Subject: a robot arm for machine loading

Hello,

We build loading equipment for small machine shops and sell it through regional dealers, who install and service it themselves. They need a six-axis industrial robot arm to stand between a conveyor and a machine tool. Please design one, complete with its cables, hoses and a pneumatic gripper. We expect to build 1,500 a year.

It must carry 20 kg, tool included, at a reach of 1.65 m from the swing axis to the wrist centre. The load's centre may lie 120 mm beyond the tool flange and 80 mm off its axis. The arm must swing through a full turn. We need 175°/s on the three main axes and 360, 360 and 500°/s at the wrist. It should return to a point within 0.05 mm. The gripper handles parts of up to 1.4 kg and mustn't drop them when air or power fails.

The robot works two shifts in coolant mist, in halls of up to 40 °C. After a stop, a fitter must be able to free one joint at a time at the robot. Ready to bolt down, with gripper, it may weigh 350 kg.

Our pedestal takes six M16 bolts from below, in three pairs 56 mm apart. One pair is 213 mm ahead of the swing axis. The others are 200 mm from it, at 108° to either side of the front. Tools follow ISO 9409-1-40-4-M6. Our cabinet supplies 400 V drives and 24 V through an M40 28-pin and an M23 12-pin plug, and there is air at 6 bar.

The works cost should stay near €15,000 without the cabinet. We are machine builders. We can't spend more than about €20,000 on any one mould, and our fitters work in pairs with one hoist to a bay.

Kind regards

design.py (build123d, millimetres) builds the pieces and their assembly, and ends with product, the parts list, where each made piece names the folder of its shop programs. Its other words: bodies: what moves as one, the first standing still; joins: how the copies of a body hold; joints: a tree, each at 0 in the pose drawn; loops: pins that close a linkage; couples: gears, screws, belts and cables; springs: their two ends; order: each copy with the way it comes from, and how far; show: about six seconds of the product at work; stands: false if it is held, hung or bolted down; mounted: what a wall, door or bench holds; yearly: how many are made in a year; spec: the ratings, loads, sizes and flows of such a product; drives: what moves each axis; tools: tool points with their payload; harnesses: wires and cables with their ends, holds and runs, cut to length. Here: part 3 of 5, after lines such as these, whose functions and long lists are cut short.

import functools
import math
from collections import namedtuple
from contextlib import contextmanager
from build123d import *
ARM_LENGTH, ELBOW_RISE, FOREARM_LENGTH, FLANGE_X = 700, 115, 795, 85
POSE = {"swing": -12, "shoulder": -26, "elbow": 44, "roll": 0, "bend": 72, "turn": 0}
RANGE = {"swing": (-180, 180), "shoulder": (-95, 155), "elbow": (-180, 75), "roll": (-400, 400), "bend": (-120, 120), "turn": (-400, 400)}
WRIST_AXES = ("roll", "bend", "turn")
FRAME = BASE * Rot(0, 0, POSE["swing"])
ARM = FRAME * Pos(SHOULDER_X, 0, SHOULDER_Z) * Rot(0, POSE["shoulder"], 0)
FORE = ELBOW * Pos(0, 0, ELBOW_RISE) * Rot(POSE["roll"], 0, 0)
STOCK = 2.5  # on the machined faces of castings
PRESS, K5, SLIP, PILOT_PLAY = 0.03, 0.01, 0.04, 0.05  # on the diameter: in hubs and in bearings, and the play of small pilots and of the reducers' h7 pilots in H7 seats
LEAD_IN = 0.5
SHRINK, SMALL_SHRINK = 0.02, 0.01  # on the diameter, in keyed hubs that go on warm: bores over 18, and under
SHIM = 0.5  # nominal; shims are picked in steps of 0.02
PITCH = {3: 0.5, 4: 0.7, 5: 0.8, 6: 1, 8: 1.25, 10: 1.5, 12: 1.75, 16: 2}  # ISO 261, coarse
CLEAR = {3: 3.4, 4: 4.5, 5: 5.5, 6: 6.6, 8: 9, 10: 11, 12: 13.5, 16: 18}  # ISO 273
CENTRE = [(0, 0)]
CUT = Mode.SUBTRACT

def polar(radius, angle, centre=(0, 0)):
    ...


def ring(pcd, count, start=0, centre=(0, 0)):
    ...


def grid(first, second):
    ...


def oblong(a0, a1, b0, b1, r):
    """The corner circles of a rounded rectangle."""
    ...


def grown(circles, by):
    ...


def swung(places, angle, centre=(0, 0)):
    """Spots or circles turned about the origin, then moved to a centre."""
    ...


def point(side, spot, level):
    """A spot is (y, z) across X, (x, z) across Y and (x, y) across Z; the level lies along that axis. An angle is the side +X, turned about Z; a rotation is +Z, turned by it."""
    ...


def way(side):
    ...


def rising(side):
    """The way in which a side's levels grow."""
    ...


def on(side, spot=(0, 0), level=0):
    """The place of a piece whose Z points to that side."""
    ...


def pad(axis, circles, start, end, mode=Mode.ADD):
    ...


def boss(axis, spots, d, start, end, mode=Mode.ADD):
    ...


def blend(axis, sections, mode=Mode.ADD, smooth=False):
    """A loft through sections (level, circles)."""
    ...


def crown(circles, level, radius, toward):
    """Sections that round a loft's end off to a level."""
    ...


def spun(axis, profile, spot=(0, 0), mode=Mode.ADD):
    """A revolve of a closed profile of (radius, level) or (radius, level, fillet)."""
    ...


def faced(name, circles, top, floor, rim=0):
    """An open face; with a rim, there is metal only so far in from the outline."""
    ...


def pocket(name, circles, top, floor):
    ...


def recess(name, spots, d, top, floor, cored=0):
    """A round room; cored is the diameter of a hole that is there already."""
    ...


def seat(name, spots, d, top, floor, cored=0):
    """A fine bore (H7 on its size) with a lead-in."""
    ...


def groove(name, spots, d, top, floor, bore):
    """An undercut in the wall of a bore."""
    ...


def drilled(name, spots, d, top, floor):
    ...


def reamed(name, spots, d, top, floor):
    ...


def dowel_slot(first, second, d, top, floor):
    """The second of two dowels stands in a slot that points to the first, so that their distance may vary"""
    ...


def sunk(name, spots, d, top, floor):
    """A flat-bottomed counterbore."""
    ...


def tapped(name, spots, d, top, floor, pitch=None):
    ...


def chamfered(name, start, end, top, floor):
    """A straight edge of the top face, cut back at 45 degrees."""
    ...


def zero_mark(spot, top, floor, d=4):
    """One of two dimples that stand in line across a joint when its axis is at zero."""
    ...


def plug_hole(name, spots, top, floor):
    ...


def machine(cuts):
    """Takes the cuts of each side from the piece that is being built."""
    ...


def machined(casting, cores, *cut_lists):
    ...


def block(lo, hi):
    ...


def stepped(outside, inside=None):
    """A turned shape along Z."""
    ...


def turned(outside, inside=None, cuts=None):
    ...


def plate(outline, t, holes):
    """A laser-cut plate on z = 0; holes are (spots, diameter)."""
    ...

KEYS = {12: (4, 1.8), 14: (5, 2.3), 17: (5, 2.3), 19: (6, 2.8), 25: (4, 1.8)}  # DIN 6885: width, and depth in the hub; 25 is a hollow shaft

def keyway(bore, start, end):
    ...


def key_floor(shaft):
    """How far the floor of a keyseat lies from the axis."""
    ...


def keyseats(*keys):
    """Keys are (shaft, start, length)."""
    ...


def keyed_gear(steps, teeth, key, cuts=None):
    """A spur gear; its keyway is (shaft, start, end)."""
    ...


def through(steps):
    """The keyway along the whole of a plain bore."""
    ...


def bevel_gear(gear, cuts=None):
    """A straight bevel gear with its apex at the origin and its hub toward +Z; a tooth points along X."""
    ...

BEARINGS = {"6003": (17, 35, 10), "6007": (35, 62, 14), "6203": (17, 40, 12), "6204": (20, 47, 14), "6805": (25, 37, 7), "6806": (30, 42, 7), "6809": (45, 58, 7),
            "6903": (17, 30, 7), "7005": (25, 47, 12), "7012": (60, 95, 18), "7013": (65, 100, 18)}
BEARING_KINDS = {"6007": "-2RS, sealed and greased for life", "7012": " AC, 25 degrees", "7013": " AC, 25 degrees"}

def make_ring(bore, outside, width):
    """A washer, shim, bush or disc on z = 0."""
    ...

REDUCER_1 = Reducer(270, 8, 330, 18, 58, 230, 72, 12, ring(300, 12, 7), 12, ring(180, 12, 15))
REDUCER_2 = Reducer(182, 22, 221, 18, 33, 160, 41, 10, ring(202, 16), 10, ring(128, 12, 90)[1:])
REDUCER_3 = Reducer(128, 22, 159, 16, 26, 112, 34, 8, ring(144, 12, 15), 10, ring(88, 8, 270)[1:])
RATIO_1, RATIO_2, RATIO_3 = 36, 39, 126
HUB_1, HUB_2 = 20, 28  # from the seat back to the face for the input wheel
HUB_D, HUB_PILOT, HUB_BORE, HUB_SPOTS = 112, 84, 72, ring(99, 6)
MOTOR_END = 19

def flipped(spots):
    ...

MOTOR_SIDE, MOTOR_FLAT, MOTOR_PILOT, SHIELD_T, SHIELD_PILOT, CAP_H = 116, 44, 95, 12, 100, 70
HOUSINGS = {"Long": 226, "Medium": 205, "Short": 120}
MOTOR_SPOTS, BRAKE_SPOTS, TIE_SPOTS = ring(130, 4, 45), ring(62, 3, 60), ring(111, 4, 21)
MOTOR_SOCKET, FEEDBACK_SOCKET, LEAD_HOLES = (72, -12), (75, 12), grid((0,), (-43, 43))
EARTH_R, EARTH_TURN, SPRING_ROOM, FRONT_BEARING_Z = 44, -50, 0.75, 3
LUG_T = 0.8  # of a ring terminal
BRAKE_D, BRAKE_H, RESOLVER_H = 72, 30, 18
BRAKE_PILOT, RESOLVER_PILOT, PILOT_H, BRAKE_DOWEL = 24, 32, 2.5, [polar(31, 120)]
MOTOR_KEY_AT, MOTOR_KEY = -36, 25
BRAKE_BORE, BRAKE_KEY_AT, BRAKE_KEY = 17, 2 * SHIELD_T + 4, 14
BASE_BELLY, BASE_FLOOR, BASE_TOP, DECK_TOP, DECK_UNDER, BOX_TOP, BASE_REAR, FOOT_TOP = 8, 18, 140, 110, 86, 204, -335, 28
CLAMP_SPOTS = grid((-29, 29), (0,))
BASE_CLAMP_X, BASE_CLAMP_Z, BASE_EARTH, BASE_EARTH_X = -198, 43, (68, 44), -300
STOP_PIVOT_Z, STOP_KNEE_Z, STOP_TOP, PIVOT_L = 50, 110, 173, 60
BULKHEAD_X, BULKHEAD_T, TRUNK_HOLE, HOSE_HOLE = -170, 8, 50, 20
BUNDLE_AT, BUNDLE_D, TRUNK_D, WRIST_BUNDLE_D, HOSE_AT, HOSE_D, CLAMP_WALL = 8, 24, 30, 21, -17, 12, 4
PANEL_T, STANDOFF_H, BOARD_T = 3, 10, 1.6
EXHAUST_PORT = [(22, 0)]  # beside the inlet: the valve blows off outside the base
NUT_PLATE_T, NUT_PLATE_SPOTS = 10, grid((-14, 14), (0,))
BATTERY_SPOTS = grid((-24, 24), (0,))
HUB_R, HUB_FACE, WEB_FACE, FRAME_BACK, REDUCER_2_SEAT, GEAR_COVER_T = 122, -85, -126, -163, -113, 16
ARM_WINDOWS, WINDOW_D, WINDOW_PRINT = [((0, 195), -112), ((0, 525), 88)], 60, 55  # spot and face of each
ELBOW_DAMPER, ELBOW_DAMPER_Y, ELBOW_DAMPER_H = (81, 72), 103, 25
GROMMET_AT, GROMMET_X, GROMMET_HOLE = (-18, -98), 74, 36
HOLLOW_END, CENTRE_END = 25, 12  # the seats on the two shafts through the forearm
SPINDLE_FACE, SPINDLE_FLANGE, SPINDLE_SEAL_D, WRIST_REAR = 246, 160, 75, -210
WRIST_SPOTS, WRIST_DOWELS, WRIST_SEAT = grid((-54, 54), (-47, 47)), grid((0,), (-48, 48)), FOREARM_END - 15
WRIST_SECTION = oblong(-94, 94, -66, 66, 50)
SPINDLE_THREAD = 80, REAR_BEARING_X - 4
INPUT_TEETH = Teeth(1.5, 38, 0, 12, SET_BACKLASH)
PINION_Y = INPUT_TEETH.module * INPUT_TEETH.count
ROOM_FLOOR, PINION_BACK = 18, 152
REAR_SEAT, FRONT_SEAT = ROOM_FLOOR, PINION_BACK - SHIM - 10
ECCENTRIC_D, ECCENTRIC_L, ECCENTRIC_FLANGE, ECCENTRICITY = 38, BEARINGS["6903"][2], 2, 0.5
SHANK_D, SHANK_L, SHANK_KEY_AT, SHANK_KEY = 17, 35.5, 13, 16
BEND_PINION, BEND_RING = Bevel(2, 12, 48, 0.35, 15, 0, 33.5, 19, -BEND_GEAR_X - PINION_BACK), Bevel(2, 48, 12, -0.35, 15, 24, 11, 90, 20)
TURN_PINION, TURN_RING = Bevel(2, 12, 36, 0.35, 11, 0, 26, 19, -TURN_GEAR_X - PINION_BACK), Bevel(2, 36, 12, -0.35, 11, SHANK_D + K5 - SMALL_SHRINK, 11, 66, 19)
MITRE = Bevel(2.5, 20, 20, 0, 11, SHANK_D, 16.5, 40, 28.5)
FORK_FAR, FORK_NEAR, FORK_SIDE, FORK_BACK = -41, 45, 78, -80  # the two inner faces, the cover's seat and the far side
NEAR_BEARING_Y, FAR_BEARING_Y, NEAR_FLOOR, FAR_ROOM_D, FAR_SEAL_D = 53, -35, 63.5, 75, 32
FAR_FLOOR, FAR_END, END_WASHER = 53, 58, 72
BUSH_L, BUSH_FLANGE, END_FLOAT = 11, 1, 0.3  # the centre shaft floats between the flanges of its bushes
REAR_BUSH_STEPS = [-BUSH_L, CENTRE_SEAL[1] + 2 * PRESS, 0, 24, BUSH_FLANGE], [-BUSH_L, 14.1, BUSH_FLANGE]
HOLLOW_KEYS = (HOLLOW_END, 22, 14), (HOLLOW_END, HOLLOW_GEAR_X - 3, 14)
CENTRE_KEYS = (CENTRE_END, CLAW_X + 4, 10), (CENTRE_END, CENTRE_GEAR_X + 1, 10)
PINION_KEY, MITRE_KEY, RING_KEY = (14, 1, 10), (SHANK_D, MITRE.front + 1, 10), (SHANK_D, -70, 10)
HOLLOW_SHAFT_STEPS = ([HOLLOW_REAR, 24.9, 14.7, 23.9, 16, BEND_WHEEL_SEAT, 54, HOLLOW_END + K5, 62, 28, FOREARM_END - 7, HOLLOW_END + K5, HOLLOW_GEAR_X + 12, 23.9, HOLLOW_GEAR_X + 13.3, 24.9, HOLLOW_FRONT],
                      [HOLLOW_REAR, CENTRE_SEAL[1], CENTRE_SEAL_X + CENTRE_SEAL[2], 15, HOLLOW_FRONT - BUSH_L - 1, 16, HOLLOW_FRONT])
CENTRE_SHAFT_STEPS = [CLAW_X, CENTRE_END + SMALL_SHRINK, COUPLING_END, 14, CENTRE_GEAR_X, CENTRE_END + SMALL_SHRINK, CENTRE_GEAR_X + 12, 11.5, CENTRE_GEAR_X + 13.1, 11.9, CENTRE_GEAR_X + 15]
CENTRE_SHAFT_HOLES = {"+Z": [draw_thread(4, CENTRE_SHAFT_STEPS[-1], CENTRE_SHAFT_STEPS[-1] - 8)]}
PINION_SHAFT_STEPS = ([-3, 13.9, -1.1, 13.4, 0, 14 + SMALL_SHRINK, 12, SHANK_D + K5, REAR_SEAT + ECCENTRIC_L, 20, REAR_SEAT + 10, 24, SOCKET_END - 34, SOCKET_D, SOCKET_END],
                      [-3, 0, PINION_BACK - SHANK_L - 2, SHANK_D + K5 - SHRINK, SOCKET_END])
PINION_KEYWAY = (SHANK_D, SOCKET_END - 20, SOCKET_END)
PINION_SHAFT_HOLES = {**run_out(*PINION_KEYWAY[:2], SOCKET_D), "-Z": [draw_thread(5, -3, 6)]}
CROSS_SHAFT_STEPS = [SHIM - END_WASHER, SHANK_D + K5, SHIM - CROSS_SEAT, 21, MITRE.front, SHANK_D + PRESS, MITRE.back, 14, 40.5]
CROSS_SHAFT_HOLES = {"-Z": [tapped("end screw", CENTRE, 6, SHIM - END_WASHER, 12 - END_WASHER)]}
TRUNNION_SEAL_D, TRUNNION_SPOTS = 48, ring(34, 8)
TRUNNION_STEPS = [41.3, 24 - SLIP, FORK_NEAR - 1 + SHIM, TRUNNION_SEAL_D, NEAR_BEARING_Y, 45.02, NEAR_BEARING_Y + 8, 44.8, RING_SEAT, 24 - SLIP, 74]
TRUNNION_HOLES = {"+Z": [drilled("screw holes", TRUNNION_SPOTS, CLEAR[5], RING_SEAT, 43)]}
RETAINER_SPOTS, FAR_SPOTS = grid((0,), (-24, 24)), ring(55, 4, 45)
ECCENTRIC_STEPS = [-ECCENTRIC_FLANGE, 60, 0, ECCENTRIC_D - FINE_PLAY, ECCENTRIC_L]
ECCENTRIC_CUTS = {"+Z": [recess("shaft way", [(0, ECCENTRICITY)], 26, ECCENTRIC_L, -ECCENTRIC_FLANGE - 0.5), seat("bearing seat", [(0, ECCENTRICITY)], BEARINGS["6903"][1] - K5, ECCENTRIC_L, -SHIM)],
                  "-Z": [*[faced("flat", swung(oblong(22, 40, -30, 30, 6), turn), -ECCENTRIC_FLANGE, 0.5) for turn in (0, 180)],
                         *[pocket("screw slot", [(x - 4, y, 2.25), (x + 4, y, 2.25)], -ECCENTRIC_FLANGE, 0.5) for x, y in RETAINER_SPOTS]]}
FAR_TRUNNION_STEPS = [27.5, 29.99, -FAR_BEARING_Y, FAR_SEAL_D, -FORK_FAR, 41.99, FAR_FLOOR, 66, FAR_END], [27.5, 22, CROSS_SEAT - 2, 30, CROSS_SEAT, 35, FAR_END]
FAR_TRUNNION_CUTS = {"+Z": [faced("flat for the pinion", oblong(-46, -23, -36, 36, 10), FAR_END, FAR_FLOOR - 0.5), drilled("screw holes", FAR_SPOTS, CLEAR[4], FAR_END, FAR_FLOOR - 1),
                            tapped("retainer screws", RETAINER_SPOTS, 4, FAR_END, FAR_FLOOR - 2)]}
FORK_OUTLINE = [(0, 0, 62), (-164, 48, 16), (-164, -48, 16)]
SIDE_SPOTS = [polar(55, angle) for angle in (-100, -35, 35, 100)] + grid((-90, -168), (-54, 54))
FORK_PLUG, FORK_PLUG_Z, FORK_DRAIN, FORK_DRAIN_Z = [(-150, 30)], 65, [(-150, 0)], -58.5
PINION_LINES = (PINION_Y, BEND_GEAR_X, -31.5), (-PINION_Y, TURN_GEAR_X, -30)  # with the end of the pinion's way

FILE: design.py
FORK_CUTS = {
    "-X": [faced("forearm face", grown(WRIST_SECTION, 6), WRIST_REAR - STOCK, WRIST_REAR),
           *[cut for y, x, way_end in PINION_LINES for cut in (
               faced("gear room", [(0, 0, 31.5), (y, 0, 31.5)], WRIST_REAR, x + ROOM_FLOOR), seat("eccentric bush", [(y, -ECCENTRICITY)], ECCENTRIC_D, x + ROOM_FLOOR, x + ROOM_FLOOR + ECCENTRIC_L + 0.3),
               seat("pinion bearing", [(y, 0)], 35, x + ROOM_FLOOR + ECCENTRIC_L + 0.3, x + FRONT_SEAT + 10), recess("pinion way", [(y, 0)], 31, x + FRONT_SEAT + 10, way_end))],
           recess("pinion toe", [(-PINION_Y, 0)], 26, -30, -24),
           tapped("wrist screws", WRIST_SPOTS, 8, WRIST_REAR, WRIST_REAR + 18), reamed("dowel", WRIST_DOWELS[:1], 6, WRIST_REAR, WRIST_REAR + 9),
           dowel_slot(*WRIST_DOWELS, 6, WRIST_REAR, WRIST_REAR + 9)],
    "+Z": [faced("throat", oblong(-27, 75, FORK_FAR, FORK_NEAR, 10), 50, -50), sunk("plug seat", FORK_PLUG, 17, FORK_PLUG_Z + 1, FORK_PLUG_Z)],
    "+Y": [faced("cover seat", [(0, 0, 68), (-165, 52, 16), (-165, -52, 16)], FORK_SIDE + STOCK, FORK_SIDE), recess("ring gear room", CENTRE, 99, FORK_SIDE, NEAR_FLOOR, 48),
           seat("trunnion bearing", CENTRE, 58, NEAR_FLOOR, FORK_NEAR + 1.5, 48), groove("snap ring", CENTRE, 59.2, NEAR_BEARING_Y + 8.5, NEAR_BEARING_Y + 6.9, 58),
           recess("shoulder", CENTRE, 53, FORK_NEAR + 1.5, FORK_NEAR - 2, 48), tapped("cover screws", SIDE_SPOTS, 4, FORK_SIDE, FORK_SIDE - 10)],
    "-Y": [seat("ring gear room", CENTRE, FAR_ROOM_D, FORK_BACK, -FAR_FLOOR, 34), seat("trunnion seat", CENTRE, 42, -FAR_FLOOR, FORK_FAR + 2),
           tapped("trunnion screws", FAR_SPOTS, 4, -FAR_FLOOR, 8.2 - FAR_FLOOR)]}
FORK_HOLES = {"+Z": [plug_hole("oil plug", FORK_PLUG, FORK_PLUG_Z, 48), zero_mark((0, 66), 63, 59)],
              "-Z": [plug_hole("drain plug", FORK_DRAIN, FORK_DRAIN_Z - 3, FORK_DRAIN_Z + 13)],
              "-X": [tapped("bush screws", swung(RETAINER_SPOTS, 0, (y, -ECCENTRICITY)), 4, x + ROOM_FLOOR, x + ROOM_FLOOR + 10) for y, x, _ in PINION_LINES]}


@functools.cache
def fork_casting():
    with BuildPart() as piece:
        blend("X", [(WRIST_REAR - STOCK, WRIST_SECTION), (-184, WRIST_SECTION), (-181.5, grown(WRIST_SECTION, -2))])
        spun("X", [(0, -190), (36, -190), (36, -166, 8), (24, -140), (0, -140)], (-PINION_Y, 0))
        blend("X", [(-186, oblong(-89, 74, -63, 63, 46)), *crown(oblong(-82, 74, -56, 56, 40), -100, 24, 1)])
        blend("Y", [(FORK_SIDE + STOCK, FORK_OUTLINE), *crown(FORK_OUTLINE, 55, 7, -1)])
        spun("Y", [(0, FORK_NEAR - 1.5), (26, FORK_NEAR - 1.5), (27, FORK_NEAR + 0.2), (34, FORK_NEAR + 0.2), (37, 58), (0, 58)])
        spun("X", [(0, -186), (23, -186), (23, -176), (20.5, -172), (20.5, -52), (19.5, -50), (19.5, -27.5), (0, -27.5)], (PINION_Y, 0))
        pad("X", oblong(FORK_BACK + 1, -36, -25, 25, 18), -130, -27.5)
        spun("Y", [(0, FORK_FAR + 1.5), (19, FORK_FAR + 1.5), (20, FORK_FAR - 0.2), (44, FORK_FAR - 0.2, 3), (44, -56, 60), (42, FORK_BACK, 2), (0, FORK_BACK)])
        spun("Z", [(0, 50), (13, 50), (11, FORK_PLUG_Z + 1), (0, FORK_PLUG_Z + 1)], FORK_PLUG[0])
    return piece.part


@functools.cache
def fork_cores():
    with BuildPart() as rooms:
        blend("X", [(-160, oblong(-74, 66, -53, 53, 34)), *crown(oblong(-72, 66, -49, 49, 31), -107, 17, 1)])
        pad("Y", oblong(-158, -112, -44, 44, 10), 30, 100)
        pad("Y", oblong(-120, -60, -44, 44, 10), 62, 100)
        boss("X", grid((-PINION_Y, PINION_Y), (0,)), 41.5, -170, -50, CUT)
        boss("Z", FORK_DRAIN, 18, FORK_DRAIN_Z, FORK_DRAIN_Z + 9, CUT)
        spun("Y", [(0, -100), (34, -100), (34, -FAR_FLOOR - 3), (17, -FAR_FLOOR - 3), (17, 0), (24, 0), (24, 66), (46, 66), (46, 100), (0, 100)])
    return [rooms.part]


def make_wrist_fork():
    return machined(fork_casting(), fork_cores(), FORK_CUTS, FORK_HOLES)


SIDE_COVER_CUTS = {"-Y": [faced("joint face", grown(FORK_OUTLINE, 6), FORK_SIDE - 2, FORK_SIDE, 26), drilled("screw holes", SIDE_SPOTS, CLEAR[4], FORK_SIDE, FORK_SIDE + 9)],
                   "+Y": [sunk("screw heads", SIDE_SPOTS, 8, FORK_SIDE + 16, FORK_SIDE + 8)]}


def side_cover_casting():
    with BuildPart() as piece:
        blend("Y", [(FORK_SIDE - 1.5, FORK_OUTLINE), *crown(grown(FORK_OUTLINE, -0.4), 90, 6, 1)])
        blend("Y", [(89, [(0, 0, 50), (-52, 0, 10)]), (96, [(0, 0, 46), (-52, 0, 6)])])
        blend("Y", [(89, [(-40, 0, 9), (-160, 0, 9)]), (95, [(-40, 0, 4), (-160, 0, 4)])])
    return piece.part


def side_cover_cores():
    with BuildPart() as room:
        hollow = [(0, 0, 47), (-148, 35, 10), (-148, -35, 10)]
        blend("Y", [(FORK_SIDE - 1.5, hollow), (86, grown(hollow, -1.5))])
        spun("Y", [(0, 85), (44, 85), (42, 92), (0, 92)])
    return [room.part]


def make_side_cover():
    return machined(side_cover_casting(), side_cover_cores(), SIDE_COVER_CUTS)


TILT_FAR, TILT_NEAR, TILT_CHEEK, NOSE_X, NOSE_PILOT = FORK_FAR + 1, FORK_NEAR - 1, -33, 66, 56
NOSE_SPOTS = [polar(41, angle) for angle in (0, 60, 120, -60, -120)]
NEEDLE_Y, TILT_PLUG, TILT_PLUG_Z = 29, [(0, 4)], -56
TILT_CUTS = {
    "+X": [faced("nose", [(0, 0, 58)], NOSE_X + STOCK, NOSE_X, 40), seat("nose ring pilot", CENTRE, NOSE_PILOT, NOSE_X, 38, 50), recess("gear way", CENTRE, 55, 38, 21.5, 48),
           tapped("nose ring screws", NOSE_SPOTS, 5, NOSE_X, NOSE_X - 12)],
    "-Y": [faced("far boss", [(0, 0, 30)], TILT_FAR - STOCK, TILT_FAR), seat("far bearing", CENTRE, 42 - SHRINK, TILT_FAR, FAR_BEARING_Y + 7), recess("shoulder", CENTRE, 38.5, FAR_BEARING_Y + 7, -24)],
    "+Y": [faced("trunnion face", [(0, 0, 30)], TILT_NEAR + STOCK, TILT_NEAR), seat("trunnion pilot", CENTRE, 24, TILT_NEAR, NEEDLE_Y + 12), seat("needle bearing", CENTRE, 20 - PRESS, NEEDLE_Y + 12, 28),
           tapped("trunnion screws", TRUNNION_SPOTS, 5, TILT_NEAR, 28)]}
TILT_HOLES = {"+Z": [zero_mark((0, 22), 57, 52)], "-Z": [plug_hole("oil plug", TILT_PLUG, TILT_PLUG_Z - 2, -38)]}


@functools.cache
def tilt_casting():
    with BuildPart() as piece:
        spun("X", [(0, 0), (42, 0), (50, 58), (51, NOSE_X + 2), (0, NOSE_X + 2)])
        spun("Y", [(0, TILT_CHEEK), (51, TILT_CHEEK, 10), (57, 4, 60), (53, 35, 10), (0, 35)])
        add(block((-70, -70, -70), (52, TILT_CHEEK, 70)), mode=CUT)
        spun("Y", [(0, 35), (44, 35, 4), (52, 60), (0, 60)], mode=CUT)
        spun("Y", [(0, TILT_FAR - 2), (25, TILT_FAR - 2), (26, -30), (26, 30), (25, TILT_NEAR + 2), (0, TILT_NEAR + 2)])
    return piece.part


def tilt_cores():
    with BuildPart() as room:
        spun("Y", [(0, -26), (40, -26, 8), (40, 30, 8), (0, 30)])
        boss("X", CENTRE, 50, 0, 90)
    return [room.part]


def make_tilt_housing():
    return machined(tilt_casting(), tilt_cores(), TILT_CUTS, TILT_HOLES)


# The nose ring holds two angular-contact bearings back to back on a rib, and the flange's nut preloads them.
# The zero marks of the ring and the flange lie along their own X, which is turned by MARK_TURN.
FLANGE_BEARINGS, FLANGE_SEAL_X, MARK_TURN = (40, 54), 68.5, 45
NOSE_RING_STEPS = [40, NOSE_PILOT - 0.01, NOSE_X, 104, 78], [40, 47 - K5, FLANGE_BEARINGS[0] + 12, 41, FLANGE_BEARINGS[1], 47 - K5, FLANGE_SEAL_X, 52, 78]
NOSE_RING_CUTS = {"+Z": [sunk("screw heads", swung(NOSE_SPOTS, -MARK_TURN), 9.5, 78, 72), drilled("screw holes", swung(NOSE_SPOTS, -MARK_TURN), CLEAR[5], 72, NOSE_X - 1)]}
NOSE_RING_HOLES = {"+X": [zero_mark((0, 72), 53, 49, 6)]}
# The tool flange is ISO 9409-1-40-4-M6.
TOOL_SPOTS, TOOL_DOWEL, FLANGE_SEAL_D = ring(40, 4, 45), [(0, 20)], 30
FLANGE_THREAD = MITRE.back + SHIM, 38
FLANGE_STEPS = [MITRE.front, SHANK_D + PRESS, FLANGE_THREAD[0], 25, FLANGE_THREAD[1], 22, 41, 25 + K5, NOSE_X, FLANGE_SEAL_D, 74, 50, FLANGE_X], [MITRE.front, 0, 79, 25, FLANGE_X]
FLANGE_CUTS = {"+Z": [tapped("tool screws", swung(TOOL_SPOTS, -MARK_TURN), 6, FLANGE_X, 72), reamed("dowel", swung(TOOL_DOWEL, -MARK_TURN), 6, FLANGE_X, FLANGE_X - 8)],
               "+X": [zero_mark((0, 81.5), 25.5, 24.6, 2)]}


def make_nose_ring():
    return machined(turned(*NOSE_RING_STEPS), [], NOSE_RING_CUTS, NOSE_RING_HOLES)


def make_tool_flange():
    return machined(turned(*FLANGE_STEPS), [], keyseats(MITRE_KEY), FLANGE_CUTS)


def make_hollow_shaft():
    return turned(*HOLLOW_SHAFT_STEPS, keyseats(*HOLLOW_KEYS))


def make_centre_shaft():
    return machined(turned(CENTRE_SHAFT_STEPS), [], keyseats(*CENTRE_KEYS), CENTRE_SHAFT_HOLES)


def make_pinion_shaft():
    with BuildPart() as piece:
        stepped(*PINION_SHAFT_STEPS)
        keyway(*PINION_KEYWAY)
        machine(keyseats(PINION_KEY))
        machine(PINION_SHAFT_HOLES)
    return piece.part


def make_eccentric_bush():
    return turned(ECCENTRIC_STEPS, cuts=ECCENTRIC_CUTS)


def make_cross_shaft():
    return machined(turned(CROSS_SHAFT_STEPS), [], keyseats(RING_KEY, MITRE_KEY), CROSS_SHAFT_HOLES)


def make_trunnion():
    return turned(TRUNNION_STEPS, cuts=TRUNNION_HOLES)


def make_far_trunnion():
    return turned(*FAR_TRUNNION_STEPS, FAR_TRUNNION_CUTS)


def make_trunnion_shim():
    return plate([(0, 0, 22.5)], SHIM, [(CENTRE, 24.2), (TRUNNION_SPOTS, CLEAR[5])])


def make_bush():
    """Its bore closes by 0.03 as it goes in and the gear is shrunk on over it."""
    with BuildPart() as piece:
        spun("Z", [(7.045, -BUSH_L), (8.01, -BUSH_L), (8.01, 0), (11, 0), (11, BUSH_FLANGE), (7.045, BUSH_FLANGE)])
    return piece.part


def make_rear_bush():
    return turned(*REAR_BUSH_STEPS)


def make_input_gear(steps):
    return keyed_gear(steps, INPUT_TEETH, through(steps))


def make_bearing_retainer():
    return plate([(0, 0, 21), (*RETAINER_SPOTS[1], 6), (0, 0, 21), (*RETAINER_SPOTS[0], 6)], 2, [(CENTRE, 30), (RETAINER_SPOTS, CLEAR[4])])


def make_shank_pinion(gear):
    """Teeth and shank are one piece, with a rounded undercut at the shoulder."""
    r, back = (SHANK_D + K5) / 2, gear.back
    with BuildPart() as piece:
        add(bevel_gear(gear))
        spun("Z", [(0, back - 0.2), (gear.hub / 2, back - 0.2), (gear.hub / 2, back), (r - 0.6, back, 0.8), (r - 0.6, back + 1.2), (r, back + 2.5),
                   (r, back + SHANK_L - LEAD_IN), (r - LEAD_IN, back + SHANK_L), (0, back + SHANK_L)])
        machine(keyseats((SHANK_D, back + SHANK_KEY_AT, SHANK_KEY)))
    return piece.part


def make_turn_ring_gear():
    start = FAR_END - PINION_Y
    with BuildPart() as piece:
        add(bevel_gear(TURN_RING))
        stepped([start, 28, TURN_RING.front + 1])
        boss("Z", CENTRE, TURN_RING.bore, start, TURN_RING.back, CUT)
        boss("Z", CENTRE, 24, END_WASHER - PINION_Y, TURN_RING.back, CUT)
        keyway(SHANK_D, start, TURN_RING.back)
    return piece.part


def make_bend_ring_gear():
    return bevel_gear(BEND_RING, {"+Z": [drilled("screw holes", TRUNNION_SPOTS, CLEAR[5], BEND_RING.back, 5)]})


def make_mitre_gear():
    with BuildPart() as piece:
        add(bevel_gear(MITRE))
        keyway(MITRE.bore, MITRE.front, MITRE.back)
    return piece.part


# ---------------------------------------------------------------- gripper; X runs down from the wrist centre
# The spring's 205 N (320 N when open) give about 140 N at the jaws, for work of up to 1.4 kg; 6 bar pull back with 415 N.
ADAPTER_END, HEAD_END, CHEEK_TOP, CHEEK_END, FOOT_END, GUIDE_END, JAW_END = 126, 178, 164, 290, 312, 345, 392
CHEEK_IN, CHEEK_OUT, CHEEK_HALF = 23, 43, 28
CYLINDER_L, ROD_END, STROKE, JAW_TRAVEL, JAW_T, JAW_BAR, JAW_PLAY, PIN_X = 40, 224, 15, 10, 10, 20, 0.3, 262
JAW_TOP, SLOT_FLOOR = FOOT_END + JAW_PLAY, PIN_X - 11 - STROKE
HEAD_SPOTS, CYLINDER_SPOTS, GUIDE_SPOTS = grid((-22, 22), (-33, 33)), grid((-17, 17), (-17, 17)), grid((-17, 17), (-33, 33))
CHEEK_SPOTS, BRACKET_SPOTS, FIXED_JAW_SPOTS = grid((171,), (-10, 10)), grid((140,), (-9, 9)), grid((-11, 11), (12,))
CYLINDER_W, CYLINDER_BORE, TAIL_END, SPRING_SEAT, SPRING_BORE = 45, 32, 161, 100, 24
SPRING_WIRE, SPRING_COIL, SPRING_TURNS, SPRING_L = 2.8, 19, 14, TAIL_END - 2 - SPRING_SEAT
TOOL_ADAPTER_STEPS = [80, 25 - SLIP, FLANGE_X, 108, 108, 96, ADAPTER_END]
TOOL_ADAPTER_CUTS = {"+Z": [sunk("screw heads", TOOL_SPOTS, 11, ADAPTER_END, 96), drilled("screw holes", TOOL_SPOTS, CLEAR[6], 96, FLANGE_X - 1), tapped("head screws", HEAD_SPOTS, 6, ADAPTER_END, ADAPTER_END - 14),
                            sunk("spring seat", CENTRE, SPRING_BORE, ADAPTER_END, SPRING_SEAT)],
                     "-Z": [reamed("dowel", TOOL_DOWEL, 6, FLANGE_X, FLANGE_X + 9)]}
HEAD_BLOCK = (ADAPTER_END, -32, -CHEEK_OUT), (HEAD_END, 32, CHEEK_OUT)
HEAD_CUTS = {"+X": [*[pocket("cheek seat", oblong(-45, 45, *sorted((hand * CHEEK_IN, hand * 56)), 11), HEAD_END, CHEEK_TOP) for hand in (-1, 1)],
                    sunk("screw heads", HEAD_SPOTS, 11, CHEEK_TOP, 150), drilled("screw holes", HEAD_SPOTS, CLEAR[6], 150, ADAPTER_END - 1), tapped("cylinder screws", CYLINDER_SPOTS[::3], 5, HEAD_END, HEAD_END - 12),
                    sunk("spring room", CENTRE, SPRING_BORE, HEAD_END, ADAPTER_END - 1)]}
HEAD_HOLES = {"+Z": [tapped("cheek screws", CHEEK_SPOTS, 6, CHEEK_IN, CHEEK_IN - 14), tapped("bracket screws", BRACKET_SPOTS, 6, CHEEK_OUT, CHEEK_OUT - 12)],
              "-Z": [tapped("cheek screws", CHEEK_SPOTS, 6, -CHEEK_IN, 14 - CHEEK_IN)]}
CHEEK_BLOCK = (CHEEK_TOP, -CHEEK_HALF, CHEEK_IN), (CHEEK_END, CHEEK_HALF, CHEEK_OUT)
CHEEK_CUTS = {"+Z": [sunk("screw heads", CHEEK_SPOTS, 11, CHEEK_OUT, CHEEK_OUT - 7), drilled("screw holes", CHEEK_SPOTS, CLEAR[6], CHEEK_OUT - 7, CHEEK_IN - 1)]}
CHEEK_HOLES = {"+X": [tapped("guide screws", GUIDE_SPOTS[1::2], 6, CHEEK_END, CHEEK_END - 15)]}
FOOT_BLOCK = (CHEEK_END, -32, -CHEEK_OUT), (FOOT_END, 32, CHEEK_OUT)
FOOT_CUTS = {"+X": [pocket("window", oblong(-9, 9, -23, 23, 6), FOOT_END, CHEEK_END - 0.5), drilled("screw holes", GUIDE_SPOTS, CLEAR[6], FOOT_END, CHEEK_END - 1)]}
GUIDE_REAR, GUIDE_CHAMFER = -66, 6
GUIDE_BLOCK, GUIDE_EDGE = ((FOOT_END, -36, GUIDE_REAR), (GUIDE_END, 36, 47)), grid((-48, 48), (GUIDE_REAR,))
GUIDE_CUTS = {"-X": [pocket("slideway", oblong(-JAW_T / 2 - JAW_PLAY, JAW_T / 2 + JAW_PLAY, -74, 58, 4.5), FOOT_END, JAW_TOP + JAW_BAR + JAW_PLAY),
                     chamfered("rear edge", *GUIDE_EDGE, FOOT_END, FOOT_END + GUIDE_CHAMFER)],
              "+X": [sunk("screw heads", GUIDE_SPOTS, 11, GUIDE_END, GUIDE_END - 7), drilled("screw holes", GUIDE_SPOTS, CLEAR[6], GUIDE_END - 7, FOOT_END - 1),
                     tapped("jaw screws", FIXED_JAW_SPOTS, 6, GUIDE_END, GUIDE_END - 12), chamfered("rear edge", *GUIDE_EDGE, GUIDE_END, GUIDE_END - GUIDE_CHAMFER)]}
FIXED_JAW_BLOCK = (GUIDE_END, -20, 2), (JAW_END, 20, 22)
FIXED_JAW_CUTS = {"+X": [sunk("screw heads", FIXED_JAW_SPOTS, 11, JAW_END, GUIDE_END + 15), drilled("screw holes", FIXED_JAW_SPOTS, CLEAR[6], GUIDE_END + 15, GUIDE_END - 1)]}

JAW_OUTLINE = [(PIN_X, -1, 10), (JAW_TOP - 3, -14, -3), (JAW_TOP + 3, -47, 3), (JAW_TOP + JAW_BAR - 3, -47, 3), (JAW_TOP + JAW_BAR + 3, 58, -3),
               (JAW_END - 3, 64, 3), (JAW_END - 6, 73, 6), (JAW_TOP + 5, 76, 5), (JAW_TOP - 3, 22, -3), (PIN_X, 9, 10)]
JAW_CUTS = {"+Z": [pocket("cam slot", [(PIN_X, -1, 4.1), (PIN_X + STROKE, JAW_TRAVEL - 1, 4.1)], JAW_T, -0.5)]}
# The slide leans on one cheek, which keeps the cam's side force off the piston rod.
SLIDE_BLOCK = (ROD_END, -10, -11), (PIN_X + 10, 10, CHEEK_IN - 0.1)
SLIDE_CUTS = {"+X": [pocket("jaw slot", oblong(-5.5, 5.5, -22, 34, 5.25), PIN_X + 10, SLOT_FLOOR), sunk("screw head", CENTRE, 10.5, SLOT_FLOOR, SLOT_FLOOR - 6),
                     drilled("screw hole", CENTRE, CLEAR[6], SLOT_FLOOR - 6, ROD_END - 1)]}
SLIDE_HOLES = {"+Y": [reamed("cam pin", [(PIN_X, -1)], 7.98, 10, -13)]}


def make_tool_adapter():
    return turned(TOOL_ADAPTER_STEPS, cuts=TOOL_ADAPTER_CUTS)


def make_gripper_head():
    return machined(block(*HEAD_BLOCK), [], HEAD_CUTS, HEAD_HOLES)


def make_gripper_cheek():
    return machined(block(*CHEEK_BLOCK), [], CHEEK_CUTS, CHEEK_HOLES)


def make_gripper_foot():
    return machined(block(*FOOT_BLOCK), [], FOOT_CUTS)


def make_jaw_guide():
    return machined(block(*GUIDE_BLOCK), [], GUIDE_CUTS)


def make_fixed_jaw():
    return machined(block(*FIXED_JAW_BLOCK), [], FIXED_JAW_CUTS)


def sliding_jaw_blank():
    return plate(JAW_OUTLINE, JAW_T, [])


def make_sliding_jaw():
    return machined(sliding_jaw_blank(), [], JAW_CUTS)


def make_cam_slide():
    return machined(block(*SLIDE_BLOCK), [], SLIDE_CUTS, SLIDE_HOLES)


def make_cylinder():
    with BuildPart() as piece:
        half = CYLINDER_W / 2
        pad("Z", oblong(-half, half, -half, half, 4), 0, CYLINDER_L)
        boss("Z", CENTRE, 12.06, 0, CYLINDER_L, CUT)
        boss("Z", CENTRE, CYLINDER_BORE, 6, 14 + STROKE, CUT)
        boss("Z", CYLINDER_SPOTS, CLEAR[5], 0, CYLINDER_L, CUT)
    return piece.part


def make_piston_rod():
    tail, tip, r = TAIL_END - HEAD_END, ROD_END - HEAD_END, CYLINDER_BORE / 2 - 0.03
    with BuildPart() as piece:
        spun("Z", [(0, tail + 12), (3, tail + 12), (3, tail), (6, tail), (6, 6), (r, 6), (r, 14), (6, 14), (6, tip), (3, tip), (3, tip - 12), (0, tip - 12)])
    return piece.part


def make_grip_spring():
    """As it sits with the jaw open; its ends are ground."""
    coil = Edge.make_helix(SPRING_L / SPRING_TURNS, SPRING_L, SPRING_COIL / 2)
    with BuildPart() as piece:
        with BuildSketch(Plane(coil @ 0, z_dir=coil % 0)):
            Circle(SPRING_WIRE / 2)
        sweep(path=coil, is_frenet=True)
        split(bisect_by=Plane.XY)
        split(bisect_by=Plane.XY.offset(SPRING_L), keep=Keep.BOTTOM)
    return piece.part


# ---------------------------------------------------------------- dress pack
CLAMP_PLATE_T = 2
# The nut plate stands out from the connector plate and carries the first clamp, so that both come out together on the slack of the trunk
NUT_PLATE_L = BASE_CLAMP_X - BASE_REAR
NUT_PLATE_HOLES = {"+Z": [tapped("clamp screws", CLAMP_SPOTS, 6, NUT_PLATE_T, -2)], "-Y": [tapped("plate screws", swung(NUT_PLATE_SPOTS, 0, (0, NUT_PLATE_T / 2)), 5, -NUT_PLATE_L, 15 - NUT_PLATE_L)]}
HOLDER_Z, HOLDER_REAR, HOLDER_FRONT, CONDUIT_D = 35, -108, 74, 27
COLLAR_X, COLLAR_D, COLLAR_W = 34, 46, 9  # a band clamp draws the halves of the holder together here
POST_H, BLUE_D, UNION_W, UNION_LEVEL = 24, 10, 20, BUNDLE_D / 2 + CLAMP_WALL
# The valve bracket: straight legs with a bend between each two.
BRACKET_T, BRACKET_W, BRACKET_R, BRACKET_LEGS, BRACKET_BENDS = 4, 48, 4, (31, 24, 100), (35, -35)
BRACKET_X, VALVE_HOLES = 127, grid((66, 88), (0,))


def bracket_legs():
    """The plane of each straight leg's underside, at its start."""
    at, found = Location(), []
    for length, angle in zip(BRACKET_LEGS, (*BRACKET_BENDS, 0)):
        found.append(at)
        centre = BRACKET_T + BRACKET_R if angle > 0 else -BRACKET_R
        at = at * Pos(length, 0, centre) * Rot(0, -angle, 0) * Pos(0, 0, -centre)
    return found


def make_valve_bracket():
    legs, half = bracket_legs(), BRACKET_W / 2
    with BuildPart() as piece:
        for at, length, angle in zip(legs, BRACKET_LEGS, (*BRACKET_BENDS, 0)):
            leg = block((0, -half, 0), (length, half, BRACKET_T))
            add(at * leg)
            if angle:
                hinge = Axis((length, 0, BRACKET_T + BRACKET_R if angle > 0 else -BRACKET_R), (0, -angle, 0))
                add(at * Solid.revolve(leg.faces().sort_by(Axis.X)[-1], abs(angle), hinge))
        boss("Z", swung(BRACKET_SPOTS, 0, (-BRACKET_X, 0)), CLEAR[6], 0, BRACKET_T, CUT)
        boss("Z", swung(VALVE_HOLES, 0, (legs[2].position.X, 0)), CLEAR[4], 0, 30, CUT)
    return piece.part


def make_exhaust_valve():
    with BuildPart() as piece:
        pad("Z", oblong(60, 96, -13, 13, 3), 0, 23)
        boss("Z", VALVE_HOLES, 4, 0, 9, CUT)
    return piece.part


def make_clamp(bundle):
    # Its two halves, and those of the grommet and the conduit holder, are drawn as one
    height = bundle + 2 * CLAMP_WALL
    with BuildPart() as piece:
        pad("Z", oblong(-36, 36, -11, 11, 6), 0, height)
        for x, d in ((BUNDLE_AT, bundle), (HOSE_AT, HOSE_D)):
            boss("Y", [(x, height / 2)], d, -11, 11, CUT)
        boss("Z", CLAMP_SPOTS, CLEAR[6], 0, height, CUT)
    return piece.part


def make_hose_union():
    level, half = UNION_LEVEL, UNION_W / 2
    with BuildPart() as piece:
        pad("Z", oblong(-half, half, -half, half, 2), 0, level + half)
        boss("Z", CENTRE, 6, -8, 0)
        boss("Y", [(0, level)], 8, 4.5, -half, CUT)
        boss("Z", CENTRE, 6.5, level, level + half, CUT)
    return piece.part


def make_clamp_plate():
    return plate(oblong(-38, 38, -12, 12, 7), CLAMP_PLATE_T, [(CLAMP_SPOTS, CLEAR[6])])


def nut_plate_blank():
    return plate([(20, 2 - NUT_PLATE_L, 2), (31, 5, 7), (-31, 5, 7), (-20, 2 - NUT_PLATE_L, 2)], NUT_PLATE_T, [])


def make_nut_plate():
    return machined(nut_plate_blank(), [], NUT_PLATE_HOLES)


def make_conduit_holder():
    with BuildPart() as piece:
        spun("X", [(0, HOLDER_REAR), (32, HOLDER_REAR, 3), (32, 18, 8), (21, 30), (19, HOLDER_FRONT), (0, HOLDER_FRONT)], (0, HOLDER_Z))
        boss("X", [(0, HOLDER_Z)], COLLAR_D, COLLAR_X, COLLAR_X + COLLAR_W)
        pad("Z", oblong(-11, 11, -52, 52, 10), 0, 8)
        boss("X", [(0, HOLDER_Z)], CONDUIT_D, HOLDER_REAR, HOLDER_FRONT, CUT)
        boss("Z", grid((0,), (-41, 41)), CLEAR[8], 0, 8, CUT)
    return piece.part


def make_band_clamp():
    """Its worm lies on the far side."""
    with BuildPart() as piece:
        add(make_ring(COLLAR_D, COLLAR_D + 1.4, COLLAR_W))
        pad("X", oblong(-COLLAR_D / 2 - 9, -COLLAR_D / 2 - 0.2, 0, COLLAR_W, 3), -10, 10)
    return piece.part


def make_hose_post():
    with BuildPart() as piece:
        stepped([-10, 6, 0, 14, 8, 5.5, POST_H])
        boss("X", [(0, POST_H)], BLUE_D + 14, -3, 3)
        boss("X", [(0, POST_H)], BLUE_D + 8, -5, 5, CUT)
    return piece.part


def make_tie_mount():
    with BuildPart() as piece:
        pad("Z", oblong(-4, 4, -5.5, 5.5, 1.5), 0, 9)
        boss("Z", CENTRE, 6, -8, 0)
        pad("X", oblong(-3, 3, 3.5, 6.5, 1), -4, 4, CUT)
    return piece.part


def make_grommet(bore, hole):
    r = hole / 2
    with BuildPart() as piece:
        spun("Z", [(bore / 2, -12), (r - 0.5, -12), (r + 0.7, -10), (r + 0.7, 0), (r + 5, 0), (r + 4, 6), (bore / 2, 6)])
    return piece.part


def make_process_plug():
    return turned([-10, CONDUIT_D, 0, 30, 14, 34, 34, 26, 42])


def make_dust_cap():
    with BuildPart() as piece:
        spun("Z", [(13, 0), (18, 0), (18, 34, 10), (0, 34), (0, 8), (12.7, 8), (12.7, 1)])
    return piece.part


# ---------------------------------------------------------------- the pieces
WHITE, STEEL, BLACK_STEEL = "#dddbd0 paint", "steel", "blackened steel"
IRON, ALLOY, BAR_ALLOY, GEAR_STEEL, SHAFT_STEEL = "ductile iron", "aluminium A356", "aluminium 6061-T6", "case-hardening steel 16MnCr5", "alloy steel 42CrMo4"
PIECES = {}


def made(material, finish, *names):
    for name in names:
        PIECES[name] = {"folder": name.lower().replace(" ", "_"), "material": material, "finish": finish}


def bought(name, sold_as, material="steel", finish=STEEL, **more):
    PIECES[name] = {"bought": sold_as, "material": material, "finish": finish, **more}
    return name


def thread(d, start, end, spots=CENTRE, male=False, pitch=None):
    return [{"male": male, "d": d, "pitch": pitch or PITCH[d], "from": [*spot, start], "to": [*spot, end]} for spot in spots]


made(IRON, WHITE, "Base", "Frame", "Lower arm")
made(ALLOY, WHITE, "Motor seat", "Gear cover", "Front shield", "Rear shield", "Motor cap", "Elbow housing", "Rear cover", "Forearm", "Wrist fork", "Side cover", "Tilt housing")
made("aluminium 6063-T6", WHITE, *[f"{size} motor housing" for size in HOUSINGS])
made(BAR_ALLOY, WHITE, "Nose ring")
made(BAR_ALLOY, "aluminium", "Motor plate", "Motor bell", "Bearing cap", "Bearing spacer", "Tool adapter", "Gripper head", "Gripper foot")
made(BAR_ALLOY, "#333436 anodised", "Gripper cheek", "Cable sleeve")
made("structural steel S355", "zinc steel", "Valve bracket", "Stop pin")
made("cast iron", "cast iron", "Cam slide")
made("stainless steel 304", STEEL, "Trunnion shim")
made("foam", "black rubber", "Rear cover gasket", "Connector gasket")
made("steel C45", "#55565a paint", "Jaw guide")
made(SHAFT_STEEL, BLACK_STEEL, "Fixed jaw", "Sliding jaw")
made("mild steel S235", "#1e2024 paint", "Floor plate")
made("mild steel S235", "zinc steel", "Bottom plate", "Connector plate", "Clamp plate", "Nut plate", "Bearing retainer")
made(GEAR_STEEL, STEEL, "Input wheel", "Swing pinion", "Shoulder pinion", "Roll wheel", "Counter wheel", "Roll pinion", "Bend pinion", "Bend wheel", "Wrist gear", "Hollow shaft gear", "Centre shaft gear", "Cross shaft")
made(SHAFT_STEEL, STEEL, *[f"{size} motor shaft" for size in HOUSINGS], "Spindle", "Hollow shaft", "Centre shaft", "Pinion shaft", "Trunnion", "Far trunnion", "Tool flange")
made("steel C45", STEEL, "Spacer sleeve", "Eccentric bush")
made("phosphor bronze", "bronze", "Rear bush")
made("FR4", "green plastic", "Measuring board", "Brake board")
PIECES["Spindle"]["threads"] = thread(60, *SPINDLE_THREAD, male=True, pitch=2)
PIECES["Tool flange"]["threads"] = thread(25, *FLANGE_THREAD, male=True, pitch=1.5)

for k, unit, sold_as, (case_g, output_g, input_g) in (
        (1, REDUCER_1, f"hollow two-stage cycloidal reducer with main bearings and seal, {RATIO_1}:1, 1470 N m", (13500, 13500, 1700)),
        (2, REDUCER_2, f"two-stage cycloidal reducer with main bearings and seal, {RATIO_2}:1, 1225 N m", (5000, 7600, 1300)),
        (3, REDUCER_3, f"two-stage cycloidal reducer with main bearings and seal, {RATIO_3}:1, 412 N m", (2400, 3900, 1000))):
    bought(f"Reducer {k} case", sold_as, finish=WHITE, grams=case_g)
    bought(f"Reducer {k} output", sold_as, grams=output_g, threads=thread(unit.output_screw, unit.output, unit.output - 2 * unit.output_screw, flipped(unit.output_spots)))
    bought(f"Reducer {k} input", sold_as, grams=input_g)
for k, back in ((1, HUB_1), (2, HUB_2)):
    PIECES[f"Reducer {k} input"]["threads"] = thread(6, -back, 12 - back, HUB_SPOTS)
# At 175 degrees a second the motors of axes 1 to 3 turn at 3800, 4110 and 3680 rpm.
for size, rating, stator_g, rotor_g in (("Long", "3 kW 10 N m 7 A", 5200, 1600), ("Medium", "3 kW 10 N m 7 A", 4700, 1400), ("Short", "2 kW 6.4 N m 4.5 A", 2400, 600)):
    sold_as = f"frameless AC servo motor 400 V {rating}, rated at 3000 rpm, 4500 rpm at most, stack {HOUSINGS[size] - 60}"
    bought(f"{size} stator", sold_as, finish="copper", grams=stator_g)
    bought(f"{size} rotor", sold_as, grams=rotor_g)
bought("Brake", "spring-applied holding brake 24 V 14 W, 16 N m", finish=BLACK_STEEL, grams=620)
bought("Brake disc", "spring-applied holding brake 24 V 14 W, 16 N m", grams=90)
bought("Resolver", "brushless resolver size 15, 7 V 10 kHz", grams=110)
bought("Resolver rotor", "brushless resolver size 15, 7 V 10 kHz", grams=25)
# Roll and bend need the torque of 20:1; the turn needs the speed of 16:1.
for name, ratio in (("Gearmotor", 20), ("Turn gearmotor", 16)):
    sold_as = f"AC servo motor 400 V 400 W, 5000 rpm at most, with brake, resolver and planetary gearbox {ratio}:1, 3 arcmin"
    bought(name, sold_as, finish="black paint", grams=2300)
    bought(f"{name} shaft", sold_as, grams=120, threads=thread(5, -30, -17.5))
bought("Coupling", "keyed clamp hub 14 with spider, of a backlash-free jaw coupling size 19, 21 N m rated and 42 at most", "aluminium", "aluminium", grams=70)
bought("Coupling hub", "keyed clamp hub 12 of a backlash-free jaw coupling size 19", "aluminium", "aluminium", grams=65)
for name, ring_gear in (("Bend", BEND_RING), ("Turn", TURN_RING)):
    bought(f"{name} bevel pinion", f"hardened bevel pinion m2 z12 with shank {SHANK_D}, lapped with its wheel z{ring_gear.count}")
    bought(f"{name} ring gear", f"hardened bevel wheel m2 z{ring_gear.count}, lapped")
bought("Mitre gear", "hardened mitre gear m2.5 z20 with keyway, lapped")
bought("Bush", "flanged wrapped bush 14 x 16 x 12, steel-backed PTFE", finish="bronze")
bought("Shaft shim", "shim ring DIN 988 17 x 24")
bought("Bore shim", "shim ring for outer rings 30 x 35")
bought("Preload shim", "shim ring for outer rings 26 x 30")
bought("Support washer", "support washer DIN 988 S 17 x 24 x 1.5")
bought("End washer", "washer ISO 7094 M6 (6.6 x 22 x 2)")
bought("Needle bearing", "drawn cup needle bearing HK1412 (14 x 20 x 12)")
bought("Bearing spring", "disc spring for ball bearings 39.6 x 25.5 x 0.5, 110 N", "spring steel", BLACK_STEEL, flexible=True)
bought("Snap ring", "bore circlip SB 58 x 1.5", "spring steel", BLACK_STEEL, flexible=True)
bought("Grip spring", "compression spring 2.8 x 19, 14 turns, free length 101, 7.6 N/mm", "spring steel", STEEL)
bought("Button boot", "sealed button cap with plunger, hole 8", "silicone", "black rubber")
bought("End cap", f"sealing end cap {FAR_ROOM_D} x 7", "rubber NBR", WHITE)
bought("Spindle nut", "self-locking locknut KMK12 M60x2", threads=thread(60, 0, 14, pitch=2))
bought("Flange nut", "self-locking locknut KMK5 M25x1.5", threads=thread(25, 0, 10, pitch=1.5))
bought("Pivot pin", f"hardened dowel with pulling thread ISO 8735 12 x {PIVOT_L}")
bought("Motor key", "parallel key DIN 6885 A 6 x 6 x 25")
bought("Brake key", "parallel key DIN 6885 A 5 x 5 x 14")
for width, length in ((4, 10), (4, 14), (5, 10), (5, SHANK_KEY)):
    bought(f"Key {width}x{length}", f"parallel key DIN 6885 A {width} x {width} x {length}")
for d in (CENTRE_END, 14, HOLLOW_END):
    bought(f"Circlip {d}", f"circlip DIN 471 {d}", "spring steel", BLACK_STEEL, flexible=True)
bought("Taper plug", "taper screw plug DIN 906 M10x1, coated with sealant", finish=BLACK_STEEL, threads=thread(10, 0, -8, male=True, pitch=1))
bought("Elbow damper", f"bonded buffer bush 16 x 30 x {ELBOW_DAMPER_H} on a steel tube", "rubber NBR", "black rubber", grams=38)
bought("Oil plug", "screw plug DIN 908 M10x1 with sealing ring", finish=BLACK_STEEL, threads=thread(10, 0, -8, male=True, pitch=1))
bought("Damper", "stop buffer 30 x 20 with M8 stud", "rubber NBR", "black rubber", threads=thread(8, 0, -12, male=True))
bought("Hole plug", "blanking plug 34", "TPE", "black plastic")
bought("Window plug", f"blanking plug {WINDOW_D}", "TPE", "black plastic")
bought("Socket M17", "panel socket M17 7-pin, 630 V 14 A", threads=thread(16, 0, -8, male=True, pitch=1.5), grams=35)
bought("Socket M12", "screened panel socket M12 8-pin", threads=thread(12, 0, -8, male=True, pitch=1), grams=15)
bought("Power socket", "panel socket M40 28-pin, 630 V 16 A", threads=thread(40, 0, -8, male=True, pitch=1.5), grams=190)
bought("Signal socket", "panel socket M23 12-pin", threads=thread(20, 0, -8, male=True, pitch=1.5), grams=60)
bought("Solenoid valve", "3/2 solenoid air valve 24 V 2 W with bulkhead inlet M16x1.5, exhaust M10x1 and push-in outlet 12", "aluminium", "aluminium", grams=160,
       threads=thread(16, 0, -14, male=True, pitch=1.5) + thread(10, 0, 9, EXHAUST_PORT, pitch=1))
bought("Silencer", "sintered air silencer M10x1", "brass", "bronze", threads=thread(10, 0, -8, male=True, pitch=1))
bought("Enable button", "sealed momentary push button M16, 1 NO, 24 V, with leads", finish="black plastic", threads=thread(16, 0, -8, male=True, pitch=1.5), grams=15)
for d in (16, 20, 40):
    bought(f"Panel nut M{d}", f"panel nut M{d}x1.5", "brass", "brass", threads=thread(d, 0, 4, pitch=1.5))
bought("Standoff", "hexagon spacer M3 x 10, tapped through", "brass", "brass", threads=thread(3, 0, STANDOFF_H))
bought("Battery", "primary lithium battery pack 3.6 V 2.4 Ah in its holder, with fuse", "ABS", "blue plastic", grams=45, threads=thread(3, 0, 7, BATTERY_SPOTS))
CYLINDER = "compact air cylinder 32 x 15 with through rod, rear port vented"
bought("Cylinder", CYLINDER, "aluminium", "#55565a paint", grams=190)
bought("Piston rod", CYLINDER, grams=90, threads=thread(6, ROD_END - HEAD_END, ROD_END - HEAD_END - 12) + thread(6, TAIL_END - HEAD_END, TAIL_END - HEAD_END + 12))
bought("Exhaust valve", "quick exhaust valve with push-in ports 10 and 6", "aluminium", "aluminium", grams=60, threads=thread(4, 0, 9, VALVE_HOLES))
bought("Hose clamp", f"split twin cable clamp {BUNDLE_D} + {HOSE_D}", "PA6", "light grey plastic")
bought("Trunk clamp", f"split twin cable clamp {TRUNK_D} + {HOSE_D}", "PA6", "light grey plastic")
bought("Hose union", "push-in elbow union 12 to 10 with M6 stud", "brass", "chrome", threads=thread(6, 0, -8, male=True))
bought("Process plug", "cable connector M23 6-pin for conduit", "brass", "chrome", grams=90)
bought("Dust cap", "dust cap for M23 connector", "TPE", "#e0c020 plastic")
bought("Conduit holder", "conduit holder with protector sleeve, NW 20", "PA6", "black plastic", grams=240)
bought("Band clamp", "worm-drive hose clip DIN 3017 32-50 x 9", "stainless steel 304", grams=22)
bought("Hose post", "screw-in hose eye 18, M6", finish=BLACK_STEEL, threads=thread(6, 0, -10, male=True))
bought("Tie mount", "screw-in cable tie mount, M6", "PA6", "black plastic", threads=thread(6, 0, -8, male=True))
bought("Edge guard", "push-in cable bushing 56 in 60", "PA6", "black plastic")
GROMMETS = {"Grommet": (WRIST_BUNDLE_D, GROMMET_HOLE), "Trunk grommet": (TRUNK_D, TRUNK_HOLE), "Hose grommet": (HOSE_D + 1, HOSE_HOLE)}
for name, sizes in GROMMETS.items():
    bought(name, "split cable grommet {} in {}".format(*sizes), "rubber NBR", "black rubber")


# ---------------------------------------------------------------- putting it together
# Screws are class 12.9 (button heads 10.9), set with a threadlocker that also seals their holes. Gears go on warmed to 160 C, up to a shoulder:
# a 12 mm bore then has 0.009 of play and a 14 mm one 0.012, and a bolt in the end of the shaft draws them home.
# The gear rooms hold oil or fluid grease; each has a filler and a drain. The bearings of the motors and of the swing pinion are sealed (2RS), and the others are open.
# The faces round the gear rooms and between the parts of the motors get a film of flange sealant, which isn't drawn
PLACES, BODIES, CLAMPS, JOINS, COUPLES, JOINTS, LOOPS, STEPS = {}, {"base": []}, {}, [], [], [], [], [[]]


def at(place, *spot):
    return [round(v, 4) for v in (place * Pos(*spot)).position]


def along(place, side="+Z"):
    return [round(v, 6) for v in (place * Pos(way(side))).position - place.position]


def copy(name, body, place):
    PLACES.setdefault(name, []).append(place)
    BODIES.setdefault(body, []).append(f"{name}-{len(PLACES[name])}")
    return BODIES[body][-1]


def step(copies, place, travel, side="+Z"):
    """They come along the place's axis: from its front, or from behind if the travel is negative."""
    way_in = {"from": [math.copysign(1, travel) * v for v in along(place, side)], "travel": abs(travel)} if travel else {}
    STEPS[-1].append({"put": copies, **way_in})


def put(name, body, place, travel=0, side="+Z", **joins):
    one = copy(name, body, place)
    step([one], place, travel, side)
    JOINS.extend([one, other, how] for how, other in joins.items())
    return one


def by_way_of(link, *moves):
    """The last step takes these straight moves, from its place outward."""
    STEPS[-1][-1] = {"put": STEPS[-1][-1]["put"], "path": [list(Vector(at(link, *move)) - link.position) for move in moves]}


def several(name, body, link, side, spots, level, travel):
    copies = [copy(name, body, link * on(side, spot, level)) for spot in spots]
    step(copies, link, travel, side)
    return copies


def pair(place, travel, *parts):
    """The parts (name, body) of one bought unit."""
    copies = [copy(name, body, place) for name, body in parts]
    step(copies, place, travel)
    return copies


@contextmanager
def group(name, place, travel, side="+Z"):
    STEPS.append([])
    yield
    steps = STEPS.pop()
    STEPS[-1].append({"group": name, "steps": steps})
    step(["@" + name], place, travel, side)


def standard(name, sold_as):
    PIECES[name] = {"bought": sold_as}
    return name


def screws(d, length, body, link, side, spots, level, further=10):
    return several(standard(f"Screw M{d}x{length}", f"ISO4762 M{d}x{length}"), body, link, side, spots, level, length + further)


def pocket_screws(d, length, side, spots, level):
    """Screws that are laid into the pockets of the forearm from outside."""
    for spot in spots:
        screws(d, length, "forearm", FORE, side, [spot], level)
        by_way_of(FORE, way(side) * (length + 2), point(side, spot, 0) * 2)


def button_screws(d, length, body, link, side, spots, level):
    return several(standard(f"Button screw M{d}x{length}", f"ISO7380 M{d}x{length}"), body, link, side, spots, level, length + 10)


def dowels(body, host, link, side, spots, level, d=6, length=16):
    for pin in several(standard(f"Dowel {d}x{length}", f"ISO2338 {d}x{length}"), body, link, side, spots, level - way(side).dot(rising(side)) * length / 2, length):
        JOINS.append([pin, host, "press"])


def bearing(size, inner_body, outer_body, place, travel, shaft=None, housing=None):
    """The rings are tight on the shaft or in the housing that is named; otherwise they slide."""
    listed = size in ("6003", "6203", "6204", "6805", "6903")
    sold_as = f"BEARING {size}" if listed else "{}ball bearing {} ({} x {} x {})".format("angular-contact " * (size[0] == "7"), size + BEARING_KINDS.get(size, ""), *BEARINGS[size])
    inner, outer = pair(place, travel, (bought(f"Bearing {size} inner", sold_as), inner_body), (bought(f"Bearing {size} outer", sold_as), outer_body))
    JOINS.extend([race, host, "press"] for race, host in ((inner, shaft), (outer, housing)) if host)


def key(size, body, shaft_place):
    shaft, start, length = size
    put(f"Key {KEYS[shaft][0]}x{length}", body, shaft_place * Pos(key_floor(shaft), 0, start), 4, "+X")


def lip_seal(size, body, place, travel, housing):
    name = "Lip seal {}x{}x{}".format(*size)
    put(bought(name, f"radial shaft seal DIN 3760 {name[9:]}", "rubber FKM", "black rubber"), body, place, travel, press=housing)


def hinge(name, on_body, moves, place, side="+Z"):
    limits = {"range": [end - POSE[name] for end in RANGE[name]]} if name in RANGE else {}
    if name in WRIST_AXES:  # no axis has to move first: the controller holds the others while the coupled gears turn
        limits["after"] = {other: 0 for other in RANGE if other != name}
    JOINTS.append({"name": name, "type": "hinge", "on": on_body, "moves": moves, "at": at(place), "axis": along(place, side), **limits})


def meshed(gear, count, mate, mate_count, pitch_point=None):
    """The gear's place, turned into mesh with its mate, and its turns about its Z for one of the mate's."""
    if pitch_point is None:
        pitch_point = mate.position + (gear.position - mate.position) * (mate_count / (count + mate_count))
    angles, tangents = [], []
    for place in (gear, mate):
        local = (place.inverse() * Pos(*pitch_point)).position
        angles.append(math.degrees(math.atan2(local.Y, local.X)))
        tangents.append(Vector(along(place * Rot(0, 0, angles[-1]), "+Y")))
    sign = round(tangents[0].dot(tangents[1]))
    return gear * Rot(0, 0, angles[0] - (180 + sign * angles[1] * mate_count) / count), sign * mate_count / count


def couple(follows, drive, ratio, follower, driver, **more):
    COUPLES.append({"follows": follows, "drive": drive, "ratio": ratio, "between": [follower, driver], **more})


def build_motor(size, body, rotor, place, shaft_place):
    """A motor of axes 1 to 3, from its front shield to its cap."""
    length = HOUSINGS[size]
    rear = SHIELD_T + length
    shield = put("Front shield", body, place)
    with group(f"{rotor} shaft", place, 60):
        shaft = put(f"{size} motor shaft", rotor, shaft_place)
        put(f"{size} rotor", rotor, shaft_place * Pos(0, 0, SHIELD_T + 22), length + 60, press=shaft)
        bearing("6204", rotor, body, place * Pos(0, 0, FRONT_BEARING_Z), -60, shaft)
        bearing("6203", rotor, body, place * Pos(0, 0, rear - 4), 70, shaft)
    lip_seal((20, 32, 5), body, place * on("-Z", level=1), 45, shield)
    with group(f"{rotor} stator", place, length + 70):
        housing = put(f"{size} motor housing", body, place * Pos(0, 0, SHIELD_T))
        put(f"{size} stator", body, place * Pos(0, 0, SHIELD_T), length, glue=housing)
    screws(5, 16, body, place, "-Z", TIE_SPOTS, 6)
    put("Bearing spring", body, place * Pos(0, 0, rear + 8), 70)
    rear_shield = put("Rear shield", body, place * Pos(0, 0, rear), 70)
    put("Socket M17", body, place * on("-Z", MOTOR_SOCKET, rear), 15)
    put("Socket M12", body, place * on("-Z", FEEDBACK_SOCKET, rear), 15)
    put("Brake key", rotor, shaft_place * Pos(key_floor(BRAKE_BORE), 0, length + BRAKE_KEY_AT), 10, "+X")
    dowels(body, rear_shield, place, "+Z", BRAKE_DOWEL, rear + SHIELD_T, 4, 10)
    brake, disc = copy("Brake", body, place * Pos(0, 0, rear + SHIELD_T)), copy("Brake disc", rotor, shaft_place * Pos(0, 0, rear + SHIELD_T))
    step([brake, disc], place, 55)
    _, pickup = pair(place * Pos(0, 0, rear + SHIELD_T + BRAKE_H), 25, ("Resolver", body), ("Resolver rotor", rotor))
    JOINS.append([pickup, shaft, "press"])
    button_screws(4, 8, body, place, "+Z", [polar(EARTH_R, EARTH_TURN)], rear + SHIELD_T + LUG_T)
    screws(4, 40, body, place, "+Z", BRAKE_SPOTS, rear + SHIELD_T + BRAKE_H + 3)
    put("Motor cap", body, place * Pos(0, 0, rear + SHIELD_T), 60)
    screws(5, 90, body, place, "+Z", TIE_SPOTS, rear + SHIELD_T + CAP_H - 2.5)
    put("Motor key", rotor, shaft_place * Pos(key_floor(MOTOR_END), 0, MOTOR_KEY_AT), 10, "+X")
    return shaft


def build_reducer(k, place, case_body, output_body, input_body, travel):
    return pair(place, travel, (f"Reducer {k} case", case_body), (f"Reducer {k} output", output_body), (f"Reducer {k} input", input_body))


def build_clamp(name, body, place, bundle=BUNDLE_D):
    CLAMPS[name] = put("Hose clamp" if bundle == BUNDLE_D else "Trunk clamp", body, place, 60), body, place, bundle + 2 * CLAMP_WALL


def close_clamp(clamp, body, place, height):
    put("Clamp plate", body, place * Pos(0, 0, height), 25)
    button_screws(6, 45 if clamp.startswith("Hose") else 50, body, place, "+Z", CLAMP_SPOTS, height + CLAMP_PLATE_T)


hinge("swing", "base", "frame", FRAME)
hinge("shoulder", "frame", "lower arm", ARM * Pos(0, REDUCER_2_SEAT, 0), "+Y")
